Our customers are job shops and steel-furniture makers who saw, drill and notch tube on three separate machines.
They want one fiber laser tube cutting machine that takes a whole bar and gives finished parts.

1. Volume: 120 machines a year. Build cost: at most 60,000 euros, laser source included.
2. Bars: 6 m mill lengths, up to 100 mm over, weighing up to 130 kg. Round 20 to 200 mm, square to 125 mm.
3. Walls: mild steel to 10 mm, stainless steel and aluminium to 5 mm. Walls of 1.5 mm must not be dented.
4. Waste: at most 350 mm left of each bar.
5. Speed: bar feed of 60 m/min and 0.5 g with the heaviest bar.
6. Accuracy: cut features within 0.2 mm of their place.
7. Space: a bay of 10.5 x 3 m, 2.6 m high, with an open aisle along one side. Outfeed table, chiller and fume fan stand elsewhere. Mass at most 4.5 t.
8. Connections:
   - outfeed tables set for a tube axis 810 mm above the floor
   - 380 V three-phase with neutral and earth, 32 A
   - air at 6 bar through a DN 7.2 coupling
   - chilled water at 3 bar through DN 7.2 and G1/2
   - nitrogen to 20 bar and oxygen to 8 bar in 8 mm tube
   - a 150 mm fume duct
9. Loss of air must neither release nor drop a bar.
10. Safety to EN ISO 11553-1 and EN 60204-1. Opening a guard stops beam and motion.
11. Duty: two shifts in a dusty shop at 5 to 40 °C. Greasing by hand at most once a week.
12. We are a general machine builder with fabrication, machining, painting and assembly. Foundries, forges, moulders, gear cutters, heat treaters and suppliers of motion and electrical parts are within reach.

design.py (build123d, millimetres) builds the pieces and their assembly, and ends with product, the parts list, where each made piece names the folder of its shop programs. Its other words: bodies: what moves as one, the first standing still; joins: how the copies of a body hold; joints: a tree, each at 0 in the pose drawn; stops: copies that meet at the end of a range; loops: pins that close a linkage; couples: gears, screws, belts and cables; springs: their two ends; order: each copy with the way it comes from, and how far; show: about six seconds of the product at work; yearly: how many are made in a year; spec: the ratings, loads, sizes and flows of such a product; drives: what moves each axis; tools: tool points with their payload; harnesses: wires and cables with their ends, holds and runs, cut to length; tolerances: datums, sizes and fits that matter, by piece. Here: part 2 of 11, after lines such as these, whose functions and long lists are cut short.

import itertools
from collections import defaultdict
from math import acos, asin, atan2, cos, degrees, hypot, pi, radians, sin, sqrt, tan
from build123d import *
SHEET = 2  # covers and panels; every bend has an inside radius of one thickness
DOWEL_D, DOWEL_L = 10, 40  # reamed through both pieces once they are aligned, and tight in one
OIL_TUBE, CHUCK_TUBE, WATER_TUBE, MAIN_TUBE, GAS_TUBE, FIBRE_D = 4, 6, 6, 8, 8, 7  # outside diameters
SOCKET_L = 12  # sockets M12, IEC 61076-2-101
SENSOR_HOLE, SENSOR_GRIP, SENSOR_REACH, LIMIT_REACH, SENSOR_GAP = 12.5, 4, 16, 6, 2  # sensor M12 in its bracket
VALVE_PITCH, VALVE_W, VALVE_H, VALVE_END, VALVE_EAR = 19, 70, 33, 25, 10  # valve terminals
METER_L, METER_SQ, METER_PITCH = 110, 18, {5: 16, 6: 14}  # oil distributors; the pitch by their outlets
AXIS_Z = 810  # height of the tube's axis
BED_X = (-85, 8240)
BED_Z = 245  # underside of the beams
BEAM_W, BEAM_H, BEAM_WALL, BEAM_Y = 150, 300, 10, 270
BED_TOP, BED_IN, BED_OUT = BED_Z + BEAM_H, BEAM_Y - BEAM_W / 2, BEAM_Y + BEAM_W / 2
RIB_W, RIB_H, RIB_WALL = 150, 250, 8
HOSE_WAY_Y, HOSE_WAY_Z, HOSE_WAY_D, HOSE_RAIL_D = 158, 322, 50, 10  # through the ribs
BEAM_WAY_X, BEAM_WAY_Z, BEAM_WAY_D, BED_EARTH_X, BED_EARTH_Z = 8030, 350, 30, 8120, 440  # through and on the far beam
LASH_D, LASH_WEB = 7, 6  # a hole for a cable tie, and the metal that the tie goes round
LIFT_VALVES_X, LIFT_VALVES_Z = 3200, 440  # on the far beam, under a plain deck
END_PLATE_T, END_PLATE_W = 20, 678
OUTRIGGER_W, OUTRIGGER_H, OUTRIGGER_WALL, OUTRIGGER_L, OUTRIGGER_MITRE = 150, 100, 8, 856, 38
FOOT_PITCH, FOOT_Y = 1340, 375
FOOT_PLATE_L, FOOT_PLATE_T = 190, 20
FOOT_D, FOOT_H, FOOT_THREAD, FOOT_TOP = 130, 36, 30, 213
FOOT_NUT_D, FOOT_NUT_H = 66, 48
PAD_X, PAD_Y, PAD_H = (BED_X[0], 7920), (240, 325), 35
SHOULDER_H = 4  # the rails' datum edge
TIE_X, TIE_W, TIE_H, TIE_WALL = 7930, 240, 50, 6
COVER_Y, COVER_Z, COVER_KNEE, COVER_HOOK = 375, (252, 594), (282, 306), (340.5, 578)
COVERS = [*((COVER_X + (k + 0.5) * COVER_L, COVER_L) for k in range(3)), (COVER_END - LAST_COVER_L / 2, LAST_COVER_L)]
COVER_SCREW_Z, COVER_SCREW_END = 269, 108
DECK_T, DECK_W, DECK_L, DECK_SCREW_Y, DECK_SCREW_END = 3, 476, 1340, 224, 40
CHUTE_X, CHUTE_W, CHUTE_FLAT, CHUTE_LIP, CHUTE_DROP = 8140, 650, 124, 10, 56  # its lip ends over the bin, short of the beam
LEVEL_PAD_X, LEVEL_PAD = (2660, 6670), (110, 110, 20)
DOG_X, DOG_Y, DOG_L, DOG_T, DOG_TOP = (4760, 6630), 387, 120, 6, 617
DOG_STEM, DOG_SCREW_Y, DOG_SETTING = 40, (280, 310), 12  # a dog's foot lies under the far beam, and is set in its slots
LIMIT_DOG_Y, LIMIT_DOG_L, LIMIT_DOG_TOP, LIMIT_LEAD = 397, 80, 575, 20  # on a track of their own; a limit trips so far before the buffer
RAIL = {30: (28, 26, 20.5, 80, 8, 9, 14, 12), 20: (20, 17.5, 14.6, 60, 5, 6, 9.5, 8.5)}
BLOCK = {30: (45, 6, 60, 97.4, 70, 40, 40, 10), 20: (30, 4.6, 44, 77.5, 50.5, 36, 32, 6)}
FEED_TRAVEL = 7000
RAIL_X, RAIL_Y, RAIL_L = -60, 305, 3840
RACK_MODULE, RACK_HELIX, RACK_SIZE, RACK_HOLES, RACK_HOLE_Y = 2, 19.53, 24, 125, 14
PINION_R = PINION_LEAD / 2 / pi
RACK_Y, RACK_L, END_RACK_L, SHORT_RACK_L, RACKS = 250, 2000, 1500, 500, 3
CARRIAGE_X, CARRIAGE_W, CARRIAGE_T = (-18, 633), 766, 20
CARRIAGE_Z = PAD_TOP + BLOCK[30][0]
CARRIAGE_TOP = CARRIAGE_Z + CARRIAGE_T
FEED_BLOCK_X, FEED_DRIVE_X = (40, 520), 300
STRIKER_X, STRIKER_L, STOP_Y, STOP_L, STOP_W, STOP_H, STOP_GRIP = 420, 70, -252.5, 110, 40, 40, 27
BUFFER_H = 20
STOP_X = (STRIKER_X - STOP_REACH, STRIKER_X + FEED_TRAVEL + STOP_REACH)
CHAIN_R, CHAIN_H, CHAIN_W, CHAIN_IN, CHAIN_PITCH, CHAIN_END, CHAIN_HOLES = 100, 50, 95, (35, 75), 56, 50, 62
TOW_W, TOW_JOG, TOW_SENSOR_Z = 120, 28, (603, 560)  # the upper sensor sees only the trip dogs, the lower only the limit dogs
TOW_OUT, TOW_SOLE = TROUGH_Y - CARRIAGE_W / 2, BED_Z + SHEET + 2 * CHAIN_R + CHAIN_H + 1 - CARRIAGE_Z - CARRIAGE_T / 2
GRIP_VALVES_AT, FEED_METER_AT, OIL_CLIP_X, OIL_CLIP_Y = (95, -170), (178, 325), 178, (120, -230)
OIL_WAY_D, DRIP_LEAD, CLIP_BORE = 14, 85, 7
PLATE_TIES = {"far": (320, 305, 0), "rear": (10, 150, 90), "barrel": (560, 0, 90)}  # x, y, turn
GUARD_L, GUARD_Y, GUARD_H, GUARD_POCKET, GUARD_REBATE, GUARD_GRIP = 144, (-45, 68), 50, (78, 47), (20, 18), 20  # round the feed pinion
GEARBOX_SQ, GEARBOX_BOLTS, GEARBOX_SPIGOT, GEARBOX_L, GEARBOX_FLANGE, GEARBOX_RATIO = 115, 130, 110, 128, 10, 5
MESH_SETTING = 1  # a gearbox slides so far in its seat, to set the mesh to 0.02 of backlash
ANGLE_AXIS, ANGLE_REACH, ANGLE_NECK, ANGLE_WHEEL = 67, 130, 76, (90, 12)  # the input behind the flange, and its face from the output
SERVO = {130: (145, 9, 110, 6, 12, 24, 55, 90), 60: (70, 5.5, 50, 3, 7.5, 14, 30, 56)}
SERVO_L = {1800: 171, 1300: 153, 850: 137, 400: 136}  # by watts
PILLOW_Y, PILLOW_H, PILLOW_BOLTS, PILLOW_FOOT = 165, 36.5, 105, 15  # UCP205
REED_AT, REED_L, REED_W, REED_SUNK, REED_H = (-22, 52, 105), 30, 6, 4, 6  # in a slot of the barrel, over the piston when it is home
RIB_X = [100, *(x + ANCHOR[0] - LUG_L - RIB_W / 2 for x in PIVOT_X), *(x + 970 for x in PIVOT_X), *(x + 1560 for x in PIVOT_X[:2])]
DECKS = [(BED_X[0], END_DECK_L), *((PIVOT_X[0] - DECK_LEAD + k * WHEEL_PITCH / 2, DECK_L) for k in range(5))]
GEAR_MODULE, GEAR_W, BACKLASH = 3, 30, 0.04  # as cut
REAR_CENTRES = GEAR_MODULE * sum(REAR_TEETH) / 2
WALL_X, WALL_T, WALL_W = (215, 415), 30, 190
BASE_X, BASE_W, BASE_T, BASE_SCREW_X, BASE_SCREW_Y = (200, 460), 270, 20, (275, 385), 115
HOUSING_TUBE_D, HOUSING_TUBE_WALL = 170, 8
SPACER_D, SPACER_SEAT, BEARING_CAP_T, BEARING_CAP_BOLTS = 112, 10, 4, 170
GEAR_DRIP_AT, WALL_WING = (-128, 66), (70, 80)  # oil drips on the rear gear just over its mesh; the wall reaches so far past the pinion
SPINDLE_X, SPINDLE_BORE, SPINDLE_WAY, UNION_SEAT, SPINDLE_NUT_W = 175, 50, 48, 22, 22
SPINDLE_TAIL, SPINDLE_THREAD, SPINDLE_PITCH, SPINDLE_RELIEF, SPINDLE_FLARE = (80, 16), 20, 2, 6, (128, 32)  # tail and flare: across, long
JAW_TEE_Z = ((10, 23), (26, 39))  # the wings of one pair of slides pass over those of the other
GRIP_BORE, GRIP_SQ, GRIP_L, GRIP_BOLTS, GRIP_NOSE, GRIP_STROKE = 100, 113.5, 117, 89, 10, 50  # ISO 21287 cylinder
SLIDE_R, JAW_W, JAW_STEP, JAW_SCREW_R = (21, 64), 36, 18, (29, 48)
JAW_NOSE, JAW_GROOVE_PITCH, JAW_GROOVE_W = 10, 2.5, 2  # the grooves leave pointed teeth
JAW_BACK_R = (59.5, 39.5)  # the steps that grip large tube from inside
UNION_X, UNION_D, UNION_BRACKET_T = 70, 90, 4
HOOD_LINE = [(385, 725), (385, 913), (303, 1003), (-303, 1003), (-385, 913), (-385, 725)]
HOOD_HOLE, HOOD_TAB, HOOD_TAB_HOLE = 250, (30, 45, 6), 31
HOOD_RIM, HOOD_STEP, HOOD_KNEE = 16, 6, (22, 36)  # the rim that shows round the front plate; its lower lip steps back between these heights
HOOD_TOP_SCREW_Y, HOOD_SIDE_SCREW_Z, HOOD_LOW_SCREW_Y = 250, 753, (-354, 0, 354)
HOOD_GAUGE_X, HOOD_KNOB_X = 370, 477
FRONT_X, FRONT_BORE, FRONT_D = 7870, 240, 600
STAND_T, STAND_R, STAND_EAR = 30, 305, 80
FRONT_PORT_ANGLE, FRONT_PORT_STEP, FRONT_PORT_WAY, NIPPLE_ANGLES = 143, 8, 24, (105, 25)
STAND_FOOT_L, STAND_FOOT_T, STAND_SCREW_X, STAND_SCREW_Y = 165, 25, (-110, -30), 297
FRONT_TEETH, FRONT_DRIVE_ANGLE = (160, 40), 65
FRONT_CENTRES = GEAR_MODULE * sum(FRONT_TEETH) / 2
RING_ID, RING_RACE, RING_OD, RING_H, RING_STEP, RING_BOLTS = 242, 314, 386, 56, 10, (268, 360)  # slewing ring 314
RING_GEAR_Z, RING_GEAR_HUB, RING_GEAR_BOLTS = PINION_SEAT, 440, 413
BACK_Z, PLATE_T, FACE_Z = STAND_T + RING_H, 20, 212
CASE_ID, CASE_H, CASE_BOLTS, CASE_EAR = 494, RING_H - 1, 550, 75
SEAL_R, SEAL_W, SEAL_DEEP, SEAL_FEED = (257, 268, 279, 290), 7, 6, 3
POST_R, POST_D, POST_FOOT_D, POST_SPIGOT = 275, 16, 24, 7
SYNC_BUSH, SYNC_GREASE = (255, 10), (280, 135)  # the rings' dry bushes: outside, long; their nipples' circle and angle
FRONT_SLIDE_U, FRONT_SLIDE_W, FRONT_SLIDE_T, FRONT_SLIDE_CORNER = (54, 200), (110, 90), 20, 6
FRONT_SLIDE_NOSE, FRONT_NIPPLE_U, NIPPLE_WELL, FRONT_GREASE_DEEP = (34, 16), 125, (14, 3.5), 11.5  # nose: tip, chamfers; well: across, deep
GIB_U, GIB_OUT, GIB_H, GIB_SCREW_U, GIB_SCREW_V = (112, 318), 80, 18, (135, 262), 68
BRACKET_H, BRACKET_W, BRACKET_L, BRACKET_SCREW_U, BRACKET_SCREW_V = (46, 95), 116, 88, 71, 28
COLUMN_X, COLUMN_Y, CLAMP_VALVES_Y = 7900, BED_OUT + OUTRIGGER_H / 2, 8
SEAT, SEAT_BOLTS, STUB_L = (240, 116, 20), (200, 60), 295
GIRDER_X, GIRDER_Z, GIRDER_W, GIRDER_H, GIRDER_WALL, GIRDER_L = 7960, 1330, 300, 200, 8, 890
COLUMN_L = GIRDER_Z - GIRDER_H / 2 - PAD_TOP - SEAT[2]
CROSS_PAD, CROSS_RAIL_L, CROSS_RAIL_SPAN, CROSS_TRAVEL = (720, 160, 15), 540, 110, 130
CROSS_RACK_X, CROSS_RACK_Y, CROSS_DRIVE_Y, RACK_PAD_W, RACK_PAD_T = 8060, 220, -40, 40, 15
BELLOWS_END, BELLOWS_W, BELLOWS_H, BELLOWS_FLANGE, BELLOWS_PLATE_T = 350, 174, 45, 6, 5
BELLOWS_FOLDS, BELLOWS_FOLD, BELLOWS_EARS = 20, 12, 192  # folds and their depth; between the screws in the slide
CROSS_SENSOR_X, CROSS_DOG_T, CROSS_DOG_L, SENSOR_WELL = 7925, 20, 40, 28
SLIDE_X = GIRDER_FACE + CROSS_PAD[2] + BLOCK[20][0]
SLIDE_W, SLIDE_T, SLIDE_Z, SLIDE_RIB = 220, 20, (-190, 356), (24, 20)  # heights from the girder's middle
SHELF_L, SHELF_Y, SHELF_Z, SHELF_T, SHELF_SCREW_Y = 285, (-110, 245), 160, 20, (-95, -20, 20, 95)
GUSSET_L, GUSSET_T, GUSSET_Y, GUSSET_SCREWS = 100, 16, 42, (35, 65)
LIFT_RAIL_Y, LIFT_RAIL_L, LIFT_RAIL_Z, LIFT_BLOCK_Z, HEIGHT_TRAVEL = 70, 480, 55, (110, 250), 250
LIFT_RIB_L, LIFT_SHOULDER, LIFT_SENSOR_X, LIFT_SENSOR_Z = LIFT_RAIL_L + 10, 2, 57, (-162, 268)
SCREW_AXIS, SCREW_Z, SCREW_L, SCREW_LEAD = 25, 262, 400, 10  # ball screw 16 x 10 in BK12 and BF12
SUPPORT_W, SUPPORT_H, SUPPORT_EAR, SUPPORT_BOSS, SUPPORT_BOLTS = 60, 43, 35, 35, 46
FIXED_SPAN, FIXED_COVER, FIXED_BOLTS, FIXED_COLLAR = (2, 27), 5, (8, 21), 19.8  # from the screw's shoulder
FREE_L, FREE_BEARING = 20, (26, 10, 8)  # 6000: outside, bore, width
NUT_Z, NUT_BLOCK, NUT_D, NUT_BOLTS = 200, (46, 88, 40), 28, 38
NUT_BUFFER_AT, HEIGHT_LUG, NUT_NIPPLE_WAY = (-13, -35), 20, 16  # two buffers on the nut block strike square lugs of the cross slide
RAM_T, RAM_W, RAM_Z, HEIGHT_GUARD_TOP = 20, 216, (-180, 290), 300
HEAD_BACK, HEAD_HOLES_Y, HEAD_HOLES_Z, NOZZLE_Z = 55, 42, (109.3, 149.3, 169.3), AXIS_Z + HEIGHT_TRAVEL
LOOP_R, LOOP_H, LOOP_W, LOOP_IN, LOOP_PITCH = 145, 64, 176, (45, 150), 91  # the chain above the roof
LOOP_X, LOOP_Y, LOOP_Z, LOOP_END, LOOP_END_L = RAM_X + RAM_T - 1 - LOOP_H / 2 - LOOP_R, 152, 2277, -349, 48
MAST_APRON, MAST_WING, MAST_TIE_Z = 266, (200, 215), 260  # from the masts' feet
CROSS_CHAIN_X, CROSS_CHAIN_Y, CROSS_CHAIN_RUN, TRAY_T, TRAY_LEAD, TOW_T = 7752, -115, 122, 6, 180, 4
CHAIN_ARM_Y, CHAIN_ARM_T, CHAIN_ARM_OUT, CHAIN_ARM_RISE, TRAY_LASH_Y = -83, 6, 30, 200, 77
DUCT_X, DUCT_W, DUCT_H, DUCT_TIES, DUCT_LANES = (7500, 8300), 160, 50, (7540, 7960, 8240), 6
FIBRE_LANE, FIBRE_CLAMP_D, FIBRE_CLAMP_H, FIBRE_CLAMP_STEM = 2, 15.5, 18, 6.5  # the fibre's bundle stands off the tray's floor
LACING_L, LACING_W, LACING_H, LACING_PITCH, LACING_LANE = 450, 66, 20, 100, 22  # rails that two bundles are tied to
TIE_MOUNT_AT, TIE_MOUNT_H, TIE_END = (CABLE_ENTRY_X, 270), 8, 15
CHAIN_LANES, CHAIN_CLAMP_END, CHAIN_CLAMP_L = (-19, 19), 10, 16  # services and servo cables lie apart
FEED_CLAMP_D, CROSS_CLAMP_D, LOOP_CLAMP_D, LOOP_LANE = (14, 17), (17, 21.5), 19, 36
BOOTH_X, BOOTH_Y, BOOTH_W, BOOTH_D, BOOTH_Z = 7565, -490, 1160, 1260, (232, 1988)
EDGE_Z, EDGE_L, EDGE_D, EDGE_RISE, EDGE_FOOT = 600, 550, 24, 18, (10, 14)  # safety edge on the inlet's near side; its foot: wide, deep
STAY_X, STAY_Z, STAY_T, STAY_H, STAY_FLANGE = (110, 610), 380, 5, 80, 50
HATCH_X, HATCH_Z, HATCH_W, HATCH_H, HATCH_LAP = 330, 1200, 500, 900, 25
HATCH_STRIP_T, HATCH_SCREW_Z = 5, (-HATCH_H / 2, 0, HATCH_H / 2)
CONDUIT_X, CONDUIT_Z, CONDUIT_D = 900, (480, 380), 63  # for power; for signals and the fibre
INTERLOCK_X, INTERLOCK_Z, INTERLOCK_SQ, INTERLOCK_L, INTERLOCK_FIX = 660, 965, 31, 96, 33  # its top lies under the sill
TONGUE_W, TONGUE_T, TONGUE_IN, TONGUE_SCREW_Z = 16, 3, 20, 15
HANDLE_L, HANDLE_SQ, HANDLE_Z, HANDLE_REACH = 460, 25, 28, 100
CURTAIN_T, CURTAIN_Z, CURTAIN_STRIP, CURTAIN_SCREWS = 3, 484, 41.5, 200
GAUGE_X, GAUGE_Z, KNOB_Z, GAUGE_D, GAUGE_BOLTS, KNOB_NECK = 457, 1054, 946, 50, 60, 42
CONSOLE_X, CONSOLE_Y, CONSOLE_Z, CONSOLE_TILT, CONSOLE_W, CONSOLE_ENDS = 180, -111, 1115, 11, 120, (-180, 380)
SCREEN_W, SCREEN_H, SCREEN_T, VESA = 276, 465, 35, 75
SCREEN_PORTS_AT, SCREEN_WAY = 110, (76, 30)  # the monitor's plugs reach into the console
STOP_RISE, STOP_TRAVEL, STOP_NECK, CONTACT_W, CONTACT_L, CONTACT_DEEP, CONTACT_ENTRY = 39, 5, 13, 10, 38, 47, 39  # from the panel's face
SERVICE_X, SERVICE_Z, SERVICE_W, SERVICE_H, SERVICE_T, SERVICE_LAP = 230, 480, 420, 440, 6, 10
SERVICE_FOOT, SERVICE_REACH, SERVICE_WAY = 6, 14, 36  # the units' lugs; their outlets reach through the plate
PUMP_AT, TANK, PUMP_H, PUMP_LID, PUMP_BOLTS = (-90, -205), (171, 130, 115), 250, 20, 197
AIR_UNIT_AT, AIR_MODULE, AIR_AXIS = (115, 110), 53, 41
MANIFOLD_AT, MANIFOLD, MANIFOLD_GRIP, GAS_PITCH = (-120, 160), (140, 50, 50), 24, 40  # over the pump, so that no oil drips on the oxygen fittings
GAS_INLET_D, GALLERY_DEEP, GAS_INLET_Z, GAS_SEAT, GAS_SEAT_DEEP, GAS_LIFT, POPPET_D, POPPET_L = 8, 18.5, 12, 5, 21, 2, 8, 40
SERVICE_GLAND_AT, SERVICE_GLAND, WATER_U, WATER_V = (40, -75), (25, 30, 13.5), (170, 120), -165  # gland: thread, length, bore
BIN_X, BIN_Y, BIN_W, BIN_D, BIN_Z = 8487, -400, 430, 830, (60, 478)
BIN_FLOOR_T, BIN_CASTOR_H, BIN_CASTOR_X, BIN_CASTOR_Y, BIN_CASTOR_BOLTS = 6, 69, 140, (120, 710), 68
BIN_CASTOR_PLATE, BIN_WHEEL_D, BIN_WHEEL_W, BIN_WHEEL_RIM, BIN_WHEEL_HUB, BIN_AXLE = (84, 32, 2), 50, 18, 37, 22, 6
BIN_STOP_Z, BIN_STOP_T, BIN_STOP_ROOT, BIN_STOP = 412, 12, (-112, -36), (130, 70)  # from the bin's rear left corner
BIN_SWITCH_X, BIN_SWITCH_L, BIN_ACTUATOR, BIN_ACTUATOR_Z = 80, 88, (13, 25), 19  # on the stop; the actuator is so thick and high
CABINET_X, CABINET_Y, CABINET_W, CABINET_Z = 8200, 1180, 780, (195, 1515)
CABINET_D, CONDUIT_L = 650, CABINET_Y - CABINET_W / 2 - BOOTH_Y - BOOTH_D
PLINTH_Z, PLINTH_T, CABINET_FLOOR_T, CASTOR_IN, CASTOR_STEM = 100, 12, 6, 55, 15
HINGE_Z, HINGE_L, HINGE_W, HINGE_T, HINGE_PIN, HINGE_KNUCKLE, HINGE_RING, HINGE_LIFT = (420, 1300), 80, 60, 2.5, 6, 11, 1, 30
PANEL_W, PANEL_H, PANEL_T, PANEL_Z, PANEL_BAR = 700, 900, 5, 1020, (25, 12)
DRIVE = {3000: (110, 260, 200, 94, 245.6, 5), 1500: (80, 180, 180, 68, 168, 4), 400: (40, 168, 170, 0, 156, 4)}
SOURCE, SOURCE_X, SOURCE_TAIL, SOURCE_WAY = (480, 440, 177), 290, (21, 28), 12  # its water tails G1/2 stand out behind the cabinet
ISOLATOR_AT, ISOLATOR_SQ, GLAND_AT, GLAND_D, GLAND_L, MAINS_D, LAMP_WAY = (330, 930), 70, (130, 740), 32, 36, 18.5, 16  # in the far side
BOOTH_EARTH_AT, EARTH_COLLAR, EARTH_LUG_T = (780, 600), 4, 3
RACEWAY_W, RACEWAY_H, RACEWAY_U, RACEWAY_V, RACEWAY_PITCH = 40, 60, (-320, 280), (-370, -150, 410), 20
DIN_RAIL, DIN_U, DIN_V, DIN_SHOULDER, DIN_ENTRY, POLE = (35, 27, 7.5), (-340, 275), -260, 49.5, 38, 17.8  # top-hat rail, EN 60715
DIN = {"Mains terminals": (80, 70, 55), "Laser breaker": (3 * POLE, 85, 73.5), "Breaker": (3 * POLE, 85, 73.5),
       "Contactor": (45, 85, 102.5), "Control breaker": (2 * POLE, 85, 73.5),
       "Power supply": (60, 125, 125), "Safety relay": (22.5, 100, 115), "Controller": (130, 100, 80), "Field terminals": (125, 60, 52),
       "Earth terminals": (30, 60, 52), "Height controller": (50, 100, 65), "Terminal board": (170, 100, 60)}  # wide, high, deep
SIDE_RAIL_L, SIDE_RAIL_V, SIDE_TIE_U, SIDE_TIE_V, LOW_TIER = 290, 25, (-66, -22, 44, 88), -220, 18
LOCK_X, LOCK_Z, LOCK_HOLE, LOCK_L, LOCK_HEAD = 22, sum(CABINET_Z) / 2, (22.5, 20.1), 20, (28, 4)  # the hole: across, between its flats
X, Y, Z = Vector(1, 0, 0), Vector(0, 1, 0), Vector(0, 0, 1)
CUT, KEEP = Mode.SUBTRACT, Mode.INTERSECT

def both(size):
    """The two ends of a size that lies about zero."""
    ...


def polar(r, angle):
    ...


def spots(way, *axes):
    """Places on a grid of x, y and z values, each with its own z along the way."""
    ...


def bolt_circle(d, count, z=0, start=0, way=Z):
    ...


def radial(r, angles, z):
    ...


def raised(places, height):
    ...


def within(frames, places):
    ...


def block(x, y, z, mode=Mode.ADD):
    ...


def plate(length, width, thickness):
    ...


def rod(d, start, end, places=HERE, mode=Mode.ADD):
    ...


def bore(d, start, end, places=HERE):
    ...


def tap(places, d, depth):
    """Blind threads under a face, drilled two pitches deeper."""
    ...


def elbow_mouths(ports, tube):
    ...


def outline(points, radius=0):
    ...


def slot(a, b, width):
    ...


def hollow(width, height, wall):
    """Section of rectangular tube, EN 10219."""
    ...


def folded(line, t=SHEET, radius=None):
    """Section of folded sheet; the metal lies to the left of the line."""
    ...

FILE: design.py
def along_x(section, start, end, mode=Mode.ADD):
    """A section in y and z, drawn along x."""
    extrude(Plane.YZ.offset(start) * section, end - start, dir=X, mode=mode)


def along_y(section, start, end, mode=Mode.ADD):
    """A section in x and z, drawn along y."""
    extrude(Plane.XZ.offset(-start) * section, end - start, dir=Y, mode=mode)


def along_z(section, start, end, mode=Mode.ADD):
    extrude(Plane.XY.offset(start) * section, end - start, dir=Z, mode=mode)


def turned(profile, mode=Mode.ADD):
    """A profile in radius and z, turned about z."""
    revolve(Plane.XZ * outline(profile), Axis.Z, mode=mode)


def involute(module, teeth, depth_module=None, pressure=20):
    """Outline of a gear with a tooth on +x."""
    r, m = module * teeth / 2, depth_module or module
    base, root, tip = r * cos(radians(pressure)), r - 1.25 * m, r + m

    def roll(radius):
        angle = acos(min(base / radius, 1))
        return tan(angle) - angle

    def half(radius):
        return degrees((pi * module / 2 - BACKLASH) / (2 * r) + roll(r) - roll(radius))

    foot, step, edges = max(base, root), 360 / teeth, []
    for at in (step * k for k in range(teeth)):
        for side in (-1, 1):
            edges.append(Edge.make_three_point_arc(*(polar(q, at + side * half(q)) for q in (foot, (foot + tip) / 2, tip))))
            if foot > root:
                edges.append(Edge.make_line(polar(root, at + side * half(foot)), polar(foot, at + side * half(foot))))
        edges.append(Edge.make_three_point_arc(*(polar(tip, at + a) for a in (-half(tip), 0, half(tip)))))
        edges.append(Edge.make_three_point_arc(*(polar(root, at + a) for a in (half(foot), step / 2, step - half(foot)))))
    return Face(Wire.combine(edges)[0])


def spaced(length, pitch):
    """Holes at a pitch, about the middle of a length."""
    count = round(length / pitch)
    return [(k - (count - 1) / 2) * pitch for k in range(count)]


def rail_holes(size, length):
    return spots(Z, spaced(length, RAIL[size][3]), 0, 0)


def block_holes(size):
    top, *_, along, across, _ = BLOCK[size]
    return spots(Z, both(along), both(across), top)


def rack_holes(length):
    return spots(Z, [length / 2 + x for x in spaced(length, RACK_HOLES)], RACK_HOLE_Y, 0)


def cover_holes(length):
    return (COVER_SCREW_END - length / 2, 0, length / 2 - COVER_SCREW_END)


def deck_holes(length):
    return (DECK_SCREW_END, length - DECK_SCREW_END)


def curtain_holes(strips):
    span = (strips - 1) * CURTAIN_STRIP
    gaps = round(span / CURTAIN_SCREWS)
    return [CURTAIN_STRIP / 2 + k * span / gaps for k in range(gaps + 1)]


def drive_holes(watts):
    across, upright = DRIVE[watts][3:5]
    return spots(Z, both(across) if across else 0, both(upright), 0)


def valve_holes(stations):
    return spots(Z, both(stations * VALVE_PITCH + 2 * VALVE_END - 14), 0, 0)


def valve_ports(stations):
    """Two for each valve; the last is the supply."""
    return spots(-Y, spaced(stations * VALVE_PITCH, VALVE_PITCH), -VALVE_W / 2 - 5, (9, 24)) + spots(Y, 0, VALVE_W / 2 + 5, VALVE_H / 2)


def servo_sockets(size, watts):
    """Encoder, then power."""
    back = 0.3 * SERVO[size][7] - SERVO_L[watts]
    return spots(Y, 0, 0.65 * size, (back + 0.15 * size, back + 0.45 * size))


def drive_sockets(watts):
    """On a drive's front: the encoder's socket, and the motor's terminals, which open downward."""
    _, height, depth, *_ = DRIVE[watts]
    return [Pos(0, 10, depth + 6) * Rot(0, 0, 90), spots(-Y, 0, 25 - height / 2, depth + 14)[0]]


def drive_supply(watts):
    """On a drive's top: the supply and its way on to the next; the same for safe torque off."""
    _, height, depth, *_ = DRIVE[watts]
    return spots(Y, 0, height / 2 - 15, (depth - 15, depth - 45, depth - 100, depth - 75))


def drive_bus(watts):
    """In, then out."""
    return spots(Z, both(20), 52, DRIVE[watts][2])


def din_port(piece, side, u=0, tier=DIN_ENTRY):
    return spots(Y * side, u, side * DIN[piece][1] / 2, tier)[0]


def din_jacks(piece):
    """The bus comes in by the first, and goes on by the second."""
    return spots(Z, {"Controller": (-25, -45), "Terminal board": (20, 50), "Height controller": 0}.get(piece, ()), 0, DIN[piece][2])


def jacks(places):
    """RJ45."""
    with Locations(*places):
        block(both(12), both(9), (-2, 0), CUT)


def chain_clamps(radius, lower):
    """The strain reliefs in a drag chain's first end."""
    return spots(-X, lower - CHAIN_CLAMP_END, CHAIN_LANES, -radius - 6)


def tie_bridges(places, t):
    """Two slots in sheet with a bridge between them; the cable runs along x."""
    with Locations(*within(places, spots(Z, 0, both(LACING_LANE), 0))):
        block(both(10), both(5), (-t, 0), CUT)


def lashes(places, t):
    """Holes for ties near a plate's edge; each place lies on that edge and the plate's face, with its y toward the metal."""
    bore(LASH_D, -t, 0, within(places, [Pos(0, LASH_WEB + LASH_D / 2)]))


def block_port(size, toward):
    """The oil port in a block's end cap."""
    top, _, _, length, *_ = BLOCK[size]
    return [Location(Plane((length / 2, 0, top - 6.5 - (size - 20) / 2), x_dir=toward, z_dir=X))]


def gearbox_seat(place, toward, thickness):
    """Planetary square 115 mount, slotted toward the mesh; the place is the gearbox's, whose shaft points into the plate."""
    extrude(place * slot(*(polar(way, toward) for way in both(MESH_SETTING)), GEARBOX_SPIGOT), thickness, dir=place.z_axis.direction, mode=CUT)
    bore(8, 0, thickness, within([place], bolt_circle(GEARBOX_BOLTS, 4, start=45)))


def dial_holes(gauge, knob):
    bore(GAUGE_D + 1, -SHEET, 0, [gauge])
    bore(3, -SHEET, 0, within([gauge], GAUGE_HOLES))
    bore(KNOB_NECK + 0.5, -SHEET, 0, [knob])


# A pattern lies on the face between two pieces, with its z out of the tapped one.
FEED_RAILS = [Pos(RAIL_X + (k + 0.5) * RAIL_L, 0, 0) for k in range(2)]
FEED_RACKS = [Pos(k * RACK_L, RACK_Y, 0) for k in range(RACKS + 1)]
FEED_RACK_HOLES = within(FEED_RACKS[:-1], rack_holes(RACK_L)) + within(FEED_RACKS[-1:], rack_holes(END_RACK_L))
FEED_BLOCKS = [Pos(x, y, -BLOCK[30][0]) * Rot(0, 0, turn) for x, turn in zip(FEED_BLOCK_X, (0, 180)) for y in both(2 * RAIL_Y)]
FEED_OIL_PORTS = within(FEED_BLOCKS, elbow_mouths(block_port(30, Z), OIL_TUBE))
FEED_METER, FEED_DRIP = Pos(*FEED_METER_AT, CARRIAGE_T), Pos(FEED_DRIVE_X + DRIP_LEAD, RACK_Y, CARRIAGE_T)
METER_HOLES = spots(Z, both(METER_L - 14), 0, 0)
METER_PORTS, FEED_METER_PORTS = (spots(Z, spaced(outlets * pitch, pitch), 0, METER_SQ + 20) for outlets, pitch in METER_PITCH.items())
METER_INLET, DRIP_INLET = spots(X, METER_L / 2 + 10, 0, METER_SQ / 2), Pos(0, 0, 16)
OIL_CLIPS, CLIP_HOLE, CLIP_EYE = spots(Z, OIL_CLIP_X, OIL_CLIP_Y, CARRIAGE_T), Pos(-12, 0), spots(Y, 0, 0, CLIP_BORE / 2 + 1)[0]
GRIP_VALVES, TIE_MOUNT = Pos(*GRIP_VALVES_AT, CARRIAGE_T) * Rot(0, 0, 90), Pos(*TIE_MOUNT_AT, CARRIAGE_T)
LIFT_VALVES = spots(-Y, LIFT_VALVES_X, BED_IN, LIFT_VALVES_Z)[0]
CLAMP_VALVES = Location(Plane((-OUTRIGGER_W / 2, CLAMP_VALVES_Y, COLUMN_L / 2), x_dir=-Z, z_dir=-X))
HOSE_RAIL_X, HOSE_RAIL_Z = (RIB_X[1] - RIB_W / 2 - 10, max(RIB_X) + RIB_W / 2 + 10), HOSE_WAY_Z - (HOSE_WAY_D - HOSE_RAIL_D) / 2
LIFT_PORTS = spots(Y, 0, 77, (63, 237))
REED, REED_LEAD = Pos(*REED_AT), Pos(0, REED_H / 2, REED_L / 2)
VALVE_SOCKET, SENSOR_SOCKET = spots(Y, 20, VALVE_W / 2 + SOCKET_L, VALVE_H / 2)[0], spots(-Z, 0, 0, SENSOR_REACH - 60)[0]
FIBRE_CLAMP, FIBRE_CLAMP_EYE = Pos(DUCT_TIES[-1], spaced(DUCT_LANES * LACING_LANE, LACING_LANE)[FIBRE_LANE], SHEET), spots(X, 0, 0, FIBRE_CLAMP_H)[0]
BEAM_WAY = spots(Y, BEAM_WAY_X, BED_OUT, BEAM_WAY_Z)[0]
PLATE_LASHES = {name: Pos(x, y, CARRIAGE_T) * Rot(0, 0, turn) for name, (x, y, turn) in PLATE_TIES.items()}
SHELF_LASHES = [Pos(-SHELF_L, 25, SHELF_T) * Rot(0, 0, -90), Pos(-60, SHELF_Y[0], SHELF_T)]
RAM_LASH = Location(Plane((RAM_T, RAM_W / 2, 155), x_dir=Z, z_dir=X))
TRAY_LASH = spots(-Z, CROSS_CHAIN_X + GIRDER_W / 2 - GIRDER_X, TRAY_LASH_Y - CROSS_CHAIN_Y, 0)[0] * Rot(0, 0, -90)  # for the front chuck's cables
GUARD, GUARD_HOLES = Pos(FEED_DRIVE_X, RACK_Y - PINION_R), spots(-Z, both(GUARD_L - 18), -25, 0)
GRIP_PORTS = [Location(Plane((x, -GRIP_SQ / 2, z), x_dir=-Z, z_dir=-Y)) for x, z in ((-6.5, 10), (6.5, GRIP_L - 10))]
NOSE_GROOVES = [JAW_STEP + z for z in spaced(2 * JAW_STEP - JAW_GROOVE_PITCH, JAW_GROOVE_PITCH)]
STEP_GROOVES = {r: [(k + 0.5) * JAW_STEP + z - JAW_GROOVE_W / 2 for z in spaced(JAW_STEP - JAW_GROOVE_PITCH, JAW_GROOVE_PITCH)] for k, r in enumerate(JAW_BACK_R)}
UNION_INLETS = within([Rot(0, 0, 205)], spots(X, UNION_D / 2 + 12, 0, (24, 42, 60, 78)))
UNION_OUTLETS = bolt_circle(26, 4, SPINDLE_X - UNION_X + 24, 45)
UNION_GRUBS = radial(SPINDLE_BORE / 2, (45, 135), SPINDLE_TAIL[1] / 2)
CLAMP_PORTS = spots(-X, 18, 26, (-11, 11))
FRONT_PORTS = [Pos(*polar(r, FRONT_PORT_ANGLE + FRONT_PORT_STEP * k)) for k, r in enumerate(SEAL_R)]  # one on each air track
FITTING_MOUTH = Pos(0, 0, 19)
CHECK_VALVES = [Rot(0, 0, 90 * k - 90) * Pos(sum(SEAL_R[2 * k:2 * k + 2]) / 2, 0) for k in range(2)]  # each over two air tracks
CHECK_INLETS, CHECK_HOLES = spots(Z, both(SEAL_R[1] - SEAL_R[0]), 0, 0), spots(Z, 0, both(44), 0)
CHECK_PORTS = [inlet * spots(Y, 0, 18, z)[0] for inlet, z in zip(CHECK_INLETS, (18, 32))]
STAND_NIPPLES = [spots(-Z, *polar(d / 2, a), 0)[0] for d, a in zip((RING_BOLTS[0], GEAR_MODULE * FRONT_TEETH[0]), NIPPLE_ANGLES)]  # for the bearing and the gears
REAR_NIPPLE, FRONT_NIPPLE = spots(X, SLIDE_R[1], 0, sum(JAW_TEE_Z[1]) / 2)[0], Pos(FRONT_NIPPLE_U, 0, FRONT_SLIDE_T - NIPPLE_WELL[1])  # on the jaws' slides
SYNC_NIPPLES = bolt_circle(SYNC_GREASE[0], 2, PLATE_T, SYNC_GREASE[1])
GEAR_DRIP = spots(-Z, *GEAR_DRIP_AT, 0)[0]
BASE_DOWELS = spots(Z, sum(BASE_SCREW_X) / 2, both(2 * BASE_SCREW_Y), 0)
STAND_DOWEL, SEAT_DOWEL = Pos(sum(STAND_SCREW_X) / 2, 0), Pos(-SEAT_BOLTS[0] / 2, 0)
TOW_SENSORS = spots(-Y, 0, TOW_JOG, [z - CARRIAGE_Z - CARRIAGE_T / 2 for z in TOW_SENSOR_Z])
CROSS_SENSOR = spots(-Z, CROSS_SENSOR_X - SLIDE_X, 0, 0)
CROSS_METER = Location(Plane((-METER_SQ / 2 - 1, 0, 0), x_dir=-Y, z_dir=-Z))
CROSS_DRIP, CROSS_OIL_WAY = Pos(CROSS_RACK_X - SLIDE_X, 70, SHELF_T), Pos(-30, 70)
LIFT_SENSORS = spots(Y, LIFT_SENSOR_X, 0, LIFT_SENSOR_Z)
LIFT_SENSOR_HOLES = spots(-Y, SLIDE_T / 2, 0, LIFT_SENSOR_Z)
SENSOR_LASH = spots(-Y, LIFT_SENSOR_X - 2, -SENSOR_GRIP, 0)[0] * Rot(0, 0, 90)
TIE_HOLES = spots(-X, 0, (-36, -12), MAST_TIE_Z)  # for a cable tie
LOOP_CLAMP = Pos(-LOOP_R, LOOP_LANE, LOOP_END + CHAIN_CLAMP_L / 2)
FEED_DRIVE = spots(-Z, FEED_DRIVE_X, RACK_Y - PINION_R, CARRIAGE_T)[0]
COVER_HOLES_X = [x + dx for x, length in COVERS for dx in cover_holes(length)]
DECK_HOLES_X = [x + dx for x, length in DECKS for dx in deck_holes(length)]
CHUTE_HOLES_X, CAP_HOLES_Y, LEVEL_HOLES_X = (20, 75), both(440), both(70)
TRIP_DOGS = spots(Z, [x - (DOG_L - DOG_STEM) / 2 for x in DOG_X], 0, BED_Z)
LIMIT_DOGS = spots(Z, [FEED_DRIVE_X + FEED_TRAVEL / 2 + x for x in both(FEED_TRAVEL - 2 * LIMIT_LEAD + LIMIT_DOG_L)], 0, BED_Z)
DOG_HOLES = within(TRIP_DOGS + LIMIT_DOGS, spots(-Z, 0, DOG_SCREW_Y, 0))
STOP_HOLES, SHOCK_HOLE = spots(Z, (-38, 2), 0, 0), spots(X, STOP_L / 2, 0, STOP_H / 2)
PILLOW_HOLES = spots(Z, both(PILLOW_BOLTS), 0, -PILLOW_H)
STRIKER_HOLES = spots(Z, both(40), 0, 0)
STAY_HOLES = spots(-Y, STAY_FLANGE - 20, 0, both(44))
SEAT_HOLES = spots(Z, both(SEAT_BOLTS[0]), both(SEAT_BOLTS[1]), 0)
BASE_HOLES = spots(Z, BASE_SCREW_X, both(2 * BASE_SCREW_Y), 0)
WALL_FACES, BEARING_CAP_HOLES = spots(-Z, 0, 0, 0) + spots(Z, 0, 0, WALL_T), bolt_circle(BEARING_CAP_BOLTS, 4, start=45)
GRIP_HOLES, GRIP_FRONT_HOLES = (spots(way, both(GRIP_BOLTS), both(GRIP_BOLTS), z) for way, z in ((-Z, 0), (Z, GRIP_L)))
FORK_GUIDE_HOLES = [Pos(u, u) for u in both(GRIP_BOLTS)]
UNION_FOOT_HOLES = spots(Z, -28, both(50), 0)
UNION_HOLES = spots(-X, 0, both(50), AXIS_Z - CARRIAGE_TOP)
TOW_HOLES = spots(Y, both(50), 0, 0)
TOW_END, CHAIN_END_HOLES = Pos(0, TOW_OUT, TOW_SOLE), spots(Z, 0, both(CHAIN_HOLES), 0)
TOW_MOUNT = spots(-Z, TOW_W / 2 - TIE_END, TOW_OUT, TOW_SOLE)[0] * Rot(0, 0, 90)
HOUSING_MOUNTS = within(spots(Y, 0, HOUSING_TUBE_D / 2, (WALL_X[1] - WALL_X[0] - WALL_T) / 2), [Rot(0, 0, 90)]) + radial(HOUSING_TUBE_D / 2, [140], 60)  # cables, oil
REGULATOR_PORTS, REGULATOR_TAP, GAUGE_PORT = spots(-Z, 10, both(24), -42), spots(-Z, -14, 0, -42), spots(-Z, 0, 0, -42)
GAUGE_HOLES = bolt_circle(GAUGE_BOLTS, 3, start=90)
HOOD_SLOPE = Vector(0, HOOD_LINE[4][1] - HOOD_LINE[3][1], HOOD_LINE[3][0] - HOOD_LINE[4][0]).normalized()
HOOD_DIALS = spots(HOOD_SLOPE, (HOOD_GAUGE_X, HOOD_KNOB_X), (HOOD_LINE[3][0] + HOOD_LINE[4][0]) / 2, (HOOD_LINE[3][1] + HOOD_LINE[4][1]) / 2 - AXIS_Z)
HOOD_TABS = [*((y, HOOD_LINE[2][1] - SHEET - HOOD_TAB_HOLE - AXIS_Z, 0) for y in both(2 * HOOD_TOP_SCREW_Y)),
             *((side * (HOOD_LINE[0][0] - SHEET - HOOD_TAB_HOLE), HOOD_SIDE_SCREW_Z - AXIS_Z, -90 * side) for side in (-1, 1))]  # y, z, turn
HOOD_HOLES = [Pos(y, z) for y, z, _ in HOOD_TABS], [Pos(y, CARRIAGE_Z + CARRIAGE_T / 2 - AXIS_Z) for y in HOOD_LOW_SCREW_Y]  # into the hood, into the carriage
HOOD_FRONT_HOLES = HOOD_HOLES[0], raised(HOOD_HOLES[1], -HOOD_STEP)
FRONT_DRIVE = Pos(*polar(FRONT_CENTRES, FRONT_DRIVE_ANGLE))
INLINE_INPUT, ANGLE_INPUT = Pos(0, 0, -GEARBOX_L), Location(Plane((-ANGLE_REACH, 0, -ANGLE_AXIS), x_dir=-Z, z_dir=X))
CASE_HOLES = bolt_circle(CASE_BOLTS, 4, start=45, way=-Z)
RING_GEAR_HOLES, POSTS = bolt_circle(RING_GEAR_BOLTS, 6, start=15), bolt_circle(2 * POST_R, 4, start=-45)
QUARTERS = [Rot(0, 0, 90 * k) for k in range(4)]
GIB_HOLES = spots(Z, GIB_SCREW_U, both(2 * GIB_SCREW_V), 0)
BRACKET_HOLES = spots(Z, BRACKET_SCREW_U, both(2 * BRACKET_SCREW_V), 0)
DRUM_HOLES = radial(FRONT_D / 2, range(45, 360, 90), 0)

BELLOWS_HOLES = spots(-Z, BELLOWS_H / 2, both(BELLOWS_W - 13), 0)
BELLOWS_EAR_HOLES = spots(-Z, BLOCK[20][0] + SLIDE_T / 2, both(BELLOWS_EARS), BELLOWS_END - SLIDE_W / 2)
BELLOWS = [spots(-Y * side, -BLOCK[20][0], side * BELLOWS_END, 0)[0] for side in (-1, 1)]
CROSS_RAILS = spots(Z, 0, both(CROSS_RAIL_SPAN), CROSS_PAD[2])
CROSS_BLOCKS = [place * Rot(0, 0, 180 * (place.position.Y > 0)) for place in spots(X, -BLOCK[20][0], both(2 * LIFT_RAIL_Y), both(CROSS_RAIL_SPAN))]
CROSS_DRIVE = Pos(CROSS_RACK_X - PINION_R - SLIDE_X, CROSS_DRIVE_Y, SHELF_T) * Rot(0, 0, -90) * Rot(180, 0, 0)
GEARBOX_SEATS = {"feed": (FEED_DRIVE, 90, CARRIAGE_T), "rear chuck": (Pos(-REAR_CENTRES, 0), 0, WALL_T),
                 "front chuck": (FRONT_DRIVE, FRONT_DRIVE_ANGLE, STAND_T), "cross": (CROSS_DRIVE, 90, SHELF_T)}  # place, line of centres, plate
LIFT_RAILS = within(spots(X, SLIDE_T + SLIDE_RIB[1], both(2 * LIFT_RAIL_Y), LIFT_RAIL_Z), [Rot(0, 0, 90)])
LIFT_BLOCKS = [spots(X, -BLOCK[20][0], y, z)[0] * Rot(0, 0, turn) for y in both(2 * LIFT_RAIL_Y) for z, turn in zip(LIFT_BLOCK_Z, (-90, 90))]
SHELF_HOLES = spots(X, 0, SHELF_SCREW_Y, SHELF_T / 2)
GUSSET_BACK_HOLES = spots(X, 0, 0, GUSSET_SCREWS)
GUSSET_FOOT_HOLES = spots(-Z, [-u for u in GUSSET_SCREWS], 0, 0)
SLIDE_BACK_HOLES = within([Pos(0, 0, SHELF_Z)], SHELF_HOLES) + within([Pos(0, GUSSET_Y, SHELF_Z + SHELF_T)], GUSSET_BACK_HOLES)
SCREW_PLACE = Pos(SLIDE_T + SCREW_AXIS, 0, SCREW_Z)
FIXED_HOLES = spots(X, -SCREW_AXIS, both(SUPPORT_BOLTS), FIXED_BOLTS)
FREE_HOLES = spots(X, -SCREW_AXIS, both(SUPPORT_BOLTS), -FREE_L / 2)
SUPPORT_HOLES = within([SCREW_PLACE], FIXED_HOLES) + within([Pos(0, 0, -SCREW_L) * SCREW_PLACE], FREE_HOLES)
HEIGHT_BUFFERS = spots(Z, *NUT_BUFFER_AT, 0) + spots(-Z, *NUT_BUFFER_AT, -NUT_BLOCK[2])
HEIGHT_LUG_Z = [NUT_Z - (NUT_BLOCK[2] + HEIGHT_TRAVEL) / 2 + z for z in both(NUT_BLOCK[2] + HEIGHT_TRAVEL + 2 * BUFFER_H + HEIGHT_LUG)]
HEIGHT_GUARD_HOLES = spots(Y, SLIDE_T / 2, SLIDE_W / 2, LIFT_SENSOR_Z)
NUT_NIPPLE = spots(X, *polar(29, 67.5), 5)[0]
NUT_HOLES = [Pos(*polar(NUT_BOLTS / 2, a)) for a in (45, 90, 135, 225, 270, 315)]
NUT_BLOCK_HOLES = spots(X, 0, both(70), (-30, -10))
MOTOR_PLATE_HOLES = spots(Z, SLIDE_T / 2, both(90), 0)
HEAD_HOLES = spots(X, -HEAD_BACK, both(2 * HEAD_HOLES_Y), HEAD_HOLES_Z)
HEAD_WATER = [spots(Y * side, 0, side * 40, (262, 310)) for side in (1, -1)]  # in and out; to the fibre's plug and back
HEAD_GAS, HEAD_SOCKETS = spots(Y, 0, 50, 56)[0], spots(Z, 62, both(24), 269)  # focus drive, height sensor
QBH_WATER = spots(-Y, 0, -25, (48, 20))
RAM_MAST_HOLES = spots(X, 0, both(50), (-45, -15))
MAST_FOOT_HOLES = spots(Z, 45, both(120), 0)
LOOP_HOLES = spots(-X, 0, both(120), 25)
CHAIN_ARM_HOLES = spots(Z, (15, 45), 0, 0)
CHAIN_ARM_X = CROSS_CHAIN_X - SLIDE_X + SHELF_L
CROSS_CHAIN_HOLES = spots(Z, both(CHAIN_HOLES), CROSS_CHAIN_RUN - CHAIN_END / 2, 0)
LOOP_STEP = 2 * degrees(asin(LOOP_PITCH / 2 / LOOP_R))
LOOP_SIDE = [(LOOP_R * sin(radians(k * LOOP_STEP)), LOOP_R * (cos(radians(k * LOOP_STEP)) - 1)) for k in (1, 2)]
LOOP_SIDE += [(LOOP_R, LOOP_SIDE[1][1] - k * LOOP_PITCH) for k in (1, 2)]
LOOP_PINS = [*((-x, z) for x, z in LOOP_SIDE[::-1]), (0, 0), *LOOP_SIDE]
LOOP_CAPS, LOOP_STUDS = ([spots(Y * side, x, side * LOOP_W / 2, z)[0] for x, z in LOOP_PINS] for side in (-1, 1))
LOOP_END_HOLES = within([Pos(LOOP_H / 2 + 1, 0) * QUARTERS[2]], LOOP_HOLES)
BOOTH_DIALS = spots(-Y, GAUGE_X, 0, (GAUGE_Z, KNOB_Z))
HATCH_HOLES = spots(Y, both(HATCH_W + HATCH_LAP), 0, HATCH_SCREW_Z)
HANDLE_HOLES = spots(Y, both(HANDLE_L - HANDLE_SQ), 0, HANDLE_Z)
CONSOLE_FACE = Rot(90 - CONSOLE_TILT, 0, 0)
CONSOLE_LINE = [(-CONSOLE_Y, CONSOLE_ENDS[1]), *((z * tan(radians(CONSOLE_TILT)), z) for z in CONSOLE_ENDS[::-1]), (-CONSOLE_Y, CONSOLE_ENDS[0])]
VESA_HOLES = spots(-Z, both(VESA), [SCREEN_H / 2 + v for v in both(VESA)], 0)
SCREEN_PORTS, DATA_PORT = spots(-Z, (-16, 20), SCREEN_PORTS_AT, 0), spots(-Z, 0, 0, -20)[0]  # video, supply
INTERLOCK_HOLES, TONGUE_HOLES = spots(Y, both(20), 0, -INTERLOCK_FIX), spots(Y, both(16), 0, TONGUE_SCREW_Z)
INTERLOCK_SOCKET = spots(-Z, 0, INTERLOCK_SQ / 2, -INTERLOCK_L - SOCKET_L)[0]
EDGE_LEAD = spots(X, EDGE_FOOT[0] / 2, -EDGE_FOOT[1] / 2, EDGE_L - 20)[0] * QUARTERS[1]
PUMP_HOLES, PUMP_WAY = spots(Z, both(PUMP_BOLTS), TANK[1] + 12, 0), Pos(62, TANK[1] + PUMP_LID + 15, -SERVICE_REACH)
PUMP_OUTLETS, PUMP_SOCKET = within([PUMP_WAY], spots(-Z, both(16), 0, 0)), spots(X, 35 + SOCKET_L, PUMP_H - 35, 45)[0]
AIR_UNIT_HOLES, AIR_WAY = spots(Z, both(AIR_MODULE), 37, 0), Pos(-AIR_MODULE, 0, -SERVICE_REACH)
AIR_OUTLETS, AIR_SOCKET = within([AIR_WAY], bolt_circle(18, 3, start=90, way=-Z)), spots(-Y, -AIR_MODULE, -65 - SOCKET_L, AIR_AXIS)[0]
CARTRIDGES = spots(Z, (GAS_PITCH, 0, -GAS_PITCH), 0, MANIFOLD[2])  # nitrogen, oxygen, proportional valve
GAS_PORTS = spots(Y, (GAS_PITCH, 0), MANIFOLD[1] / 2, GAS_INLET_Z) + spots(-Z, -GAS_PITCH, 0, 0)  # two inlets, the outlet
GALLERY = spots(X, MANIFOLD[0] / 2, 0, MANIFOLD[2] - GALLERY_DEEP)[0]
GAS_TAP, GAS_INLET_MOUTH = spots(-X, -MANIFOLD[0] / 2, 0, GAS_INLET_Z)[0], Pos(0, 0, 48)
MANIFOLD_HOLES = [Pos(side * GAS_PITCH / 2, side * 17.5) for side in (-1, 1)]
GAS_MOUTH, GAS_VALVE_SOCKET, PROPORTIONAL_SOCKET, TRANSMITTER_SOCKET = spots(Z, 0, 0, (26, 62, 92, 58))
WATER_MOUTH, FLOW_SOCKET = spots(-Z, 0, 0, -SERVICE_REACH - SERVICE_T)[0], spots(Y, 0, 15 + SOCKET_L, 35)[0]
WATER_PORTS = spots(Z, WATER_U, WATER_V, 0)
BIN_CASTORS = spots(-Z, both(2 * BIN_CASTOR_X), BIN_CASTOR_Y, 0)
BIN_SWITCH, BIN_SWITCH_HOLES = Pos(BIN_SWITCH_X, BIN_ACTUATOR[0] + 0.5 + INTERLOCK_SQ / 2), spots(Z, both(BIN_SWITCH_L - 14), 0, 0)
BIN_SWITCH_SOCKET, BIN_ACTUATOR_HOLES = spots(Y, 0, INTERLOCK_SQ / 2 + SOCKET_L, INTERLOCK_SQ / 2)[0], spots(-Y, both(BIN_SWITCH_L - 14), 0, 0)
BIN_CASTOR_HOLES, BIN_WHEEL = spots(Z, 0, both(BIN_CASTOR_BOLTS), 0), spots(Y, 0, 0, BIN_WHEEL_D / 2 - BIN_CASTOR_H)
BIN_CORNER = Pos(BIN_X - BIN_W / 2, BIN_Y + BIN_D, BIN_STOP_Z)
KNUCKLE = spots(Y, 0, 0, HINGE_KNUCKLE / 2)
CASTORS = spots(-Z, (CASTOR_IN, CABINET_D - CASTOR_IN), both(CABINET_W - 2 * CASTOR_IN), 0)
PANEL_HOLES = spots(Z, both(PANEL_W - 40), both(PANEL_H - 40), 0)
SOURCE_HOLES = spots(Z, both(SOURCE[0] - 80), both(SOURCE[1] + 24), 0)
LAMP_HOLES = bolt_circle(50, 3, start=60, way=-Z)
RACEWAY_SLOTS = [sum(RACEWAY_U) / 2 + u for u in spaced(RACEWAY_U[1] - RACEWAY_U[0], RACEWAY_PITCH)]
RISER_SLOTS = range(RACEWAY_V[0], RACEWAY_V[-1] + 1, RACEWAY_PITCH)
DIN_HOLES = spots(Z, [sum(DIN_U) / 2 + u for u in (-280, 0, 280)], DIN_V, 0)
ISOLATOR_PORTS = [spots(Y * side, 0, side * ISOLATOR_SQ / 2, -SHEET - ISOLATOR_SQ / 2)[0] for side in (1, -1)]  # in from below, out above
SOURCE_PORTS = within(spots(Z, 60 - SOURCE[0] / 2, (185, 155, -60, -110), SOURCE[2] + 15), [QUARTERS[1]])  # earth, supply, enable, control
SOURCE_TAILS = spots(-X, -SOURCE_X - SOURCE_TAIL[1], both(120), 60)
SOURCE_FIBRE = spots(-Y, BOOTH_X + CONDUIT_X - CABINET_X - SOURCE_X, -SOURCE[1] / 2 - 25, 155)[0]
COMPUTER_PORTS = spots(Z, (5, 30, 50), 0, DIN["Controller"][2])  # HDMI, two USB-A
BUTTON_PORT, FAN_PORT = spots(-Z, 0, 0, -35)[0], spots(-X, -76.5, 60, -80)[0]
STOP_PORTS = [spots(Y * side, 0, side * CONTACT_L / 2, -CONTACT_ENTRY)[0] for side in (-1, 1)]
SIDE_RAIL_HOLES = spots(Z, both(SIDE_RAIL_L - 20), SIDE_RAIL_V, 0)
DOOR_LOCK = spots(Y, LOCK_X, CABINET_W / 2, LOCK_Z)[0]
EARTH_LUG = Location(Plane((0, 0, EARTH_COLLAR), x_dir=Z, z_dir=X))


# ---------------------------------------------------------------- Bed
def bed_beam(side):
    """A main beam; side is -1 toward the operator. Its holes are tapped after welding."""
    deck_y, machine = side * (DECK_SCREW_Y - BEAM_Y), Pos(0, -side * BEAM_Y, -BED_Z - BEAM_H / 2)
    with BuildPart() as beam:
        along_x(hollow(BEAM_W, BEAM_H, BEAM_WALL), *BED_X)
        bore(6, -BEAM_WALL, 0, spots(Y * side, COVER_HOLES_X, side * BEAM_W / 2, COVER_SCREW_Z - BED_Z - BEAM_H / 2))
        bore(6, -BEAM_WALL, 0, spots(Z, DECK_HOLES_X + [CHUTE_X + x for x in CHUTE_HOLES_X], deck_y, BEAM_H / 2))
        if side > 0:
            bore(6, -BEAM_WALL, 0, spots(Z, [x + dx for x in LEVEL_PAD_X for dx in LEVEL_HOLES_X], deck_y, BEAM_H / 2))
            bore(5, -BEAM_WALL, 0, within([machine * LIFT_VALVES], valve_holes(3)))
            bore(BEAM_WAY_D, -BEAM_W, 0, [machine * BEAM_WAY])
            bore(8, -BEAM_WALL, 0, within([machine], DOG_HOLES))
        else:
            stays = spots(Z, [BOOTH_X + x for x in STAY_X], -BEAM_W / 2, STAY_Z - BED_Z - BEAM_H / 2)
            bore(10, -BEAM_WALL, 0, within(stays, STAY_HOLES))
    return beam.part


def make_near_beam():
    return bed_beam(-1)


def make_far_beam():
    return bed_beam(1)


def make_outrigger():
    half, cut = OUTRIGGER_L / 2, OUTRIGGER_H * tan(radians(OUTRIGGER_MITRE))
    low, high = both(OUTRIGGER_H)
    with BuildPart() as outrigger:
        along_y(hollow(OUTRIGGER_W, OUTRIGGER_H, OUTRIGGER_WALL), -half, half)
        along_x(outline([(-half, low), (half, low), (half - cut, high), (cut - half, high)]), *both(OUTRIGGER_W), KEEP)
        bore(FOOT_THREAD + 4, 0, OUTRIGGER_WALL, spots(Z, 0, both(2 * FOOT_Y), low))
    return outrigger.part


def make_foot_plate():
    end = OUTRIGGER_L / 2 - FOOT_Y
    with BuildPart() as foot:
        block(both(OUTRIGGER_W), (end - FOOT_PLATE_L, end), (-FOOT_PLATE_T, 0))
        bore(FOOT_THREAD, -FOOT_PLATE_T, 0)
    return foot.part


def make_foot_lock_nut():
    """Once the bed is level, its weight rests on this nut."""
    with BuildPart() as nut:
        rod(FOOT_NUT_D, 0, FOOT_NUT_H)
        chamfer(nut.edges().filter_by(GeomType.CIRCLE), 2)
        bore(FOOT_THREAD, 0, FOOT_NUT_H)
        bore(8, -10, 0, radial(FOOT_NUT_D / 2, (0, 180), FOOT_NUT_H / 2))  # for a pin spanner
    return nut.part


def make_bed_rib():
    with BuildPart() as rib:
        along_y(hollow(RIB_W, RIB_H, RIB_WALL), -BED_IN, BED_IN)
        bore(HOSE_WAY_D, *both(RIB_W), spots(X, 0, HOSE_WAY_Y, HOSE_WAY_Z - BED_Z - BEAM_H / 2))
    return rib.part


def make_hose_rail():
    """Runs through the ribs; the supports' hoses and cables are tied to it."""
    with BuildPart() as rail:
        rod(HOSE_RAIL_D, 0, HOSE_RAIL_X[1] - HOSE_RAIL_X[0])
    return rail.part


def make_bed_tie():
    left, right = both(TIE_W)
    with BuildPart() as tie:
        along_y(folded([(left, 0), (left, -TIE_H), (right, -TIE_H), (right, 0)], TIE_WALL, 2 * TIE_WALL), -PAD_Y[1], PAD_Y[1])
    return tie.part


def make_rear_end_plate():
    height = COVER_Z[1] - SHEET - BED_Z
    with BuildPart() as end:
        plate(END_PLATE_T, END_PLATE_W, height)
        tap(spots(Z, 0, CAP_HOLES_Y, height), 6, 14)
    return end.part


def make_front_end_plate():
    with BuildPart() as end:
        plate(END_PLATE_T, END_PLATE_W, BEAM_H)
        bore(END_PLATE_T, *both(END_PLATE_T), spots(X, 0, both(2 * BEAM_Y), 40))  # vent the beams in the furnace
    return end.part


def rail_pad(side):
    """Seat of a size 30 rail, milled and tapped after the bed is stress-relieved; y = 0 under the rail."""
    inner, outer = (side * (y - RAIL_Y) for y in PAD_Y)
    middle = [Pos(0, -side * RAIL_Y, 0)]
    with BuildPart() as pad:
        block(PAD_X, (inner, outer), (-PAD_H, 0))
        block((PAD_X[0], RAIL_X + 2 * RAIL_L), (side * RAIL[30][0] / 2, outer), (0, SHOULDER_H))
        tap(within(FEED_RAILS, rail_holes(30, RAIL_L)), 8, 18)
        tap(within(middle, spots(Z, [FRONT_X + x for x in STAND_SCREW_X], side * STAND_SCREW_Y, 0)), 16, 24)
        dowel = within(middle, [Pos(FRONT_X, side * STAND_SCREW_Y) * STAND_DOWEL])
        bore(DOWEL_D, -DOWEL_L / 2, 0, dowel)
        if side > 0:
            tap(within(middle, FEED_RACK_HOLES), 6, 15)
        else:
            tap(within(middle, within([Pos(STOP_X[0], STOP_Y), Pos(STOP_X[1], STOP_Y) * Rot(0, 0, 180)], STOP_HOLES)), 12, 25)
    return pad.part


def make_near_rail_pad():
    return rail_pad(-1)


def make_far_rail_pad():
    return rail_pad(1)
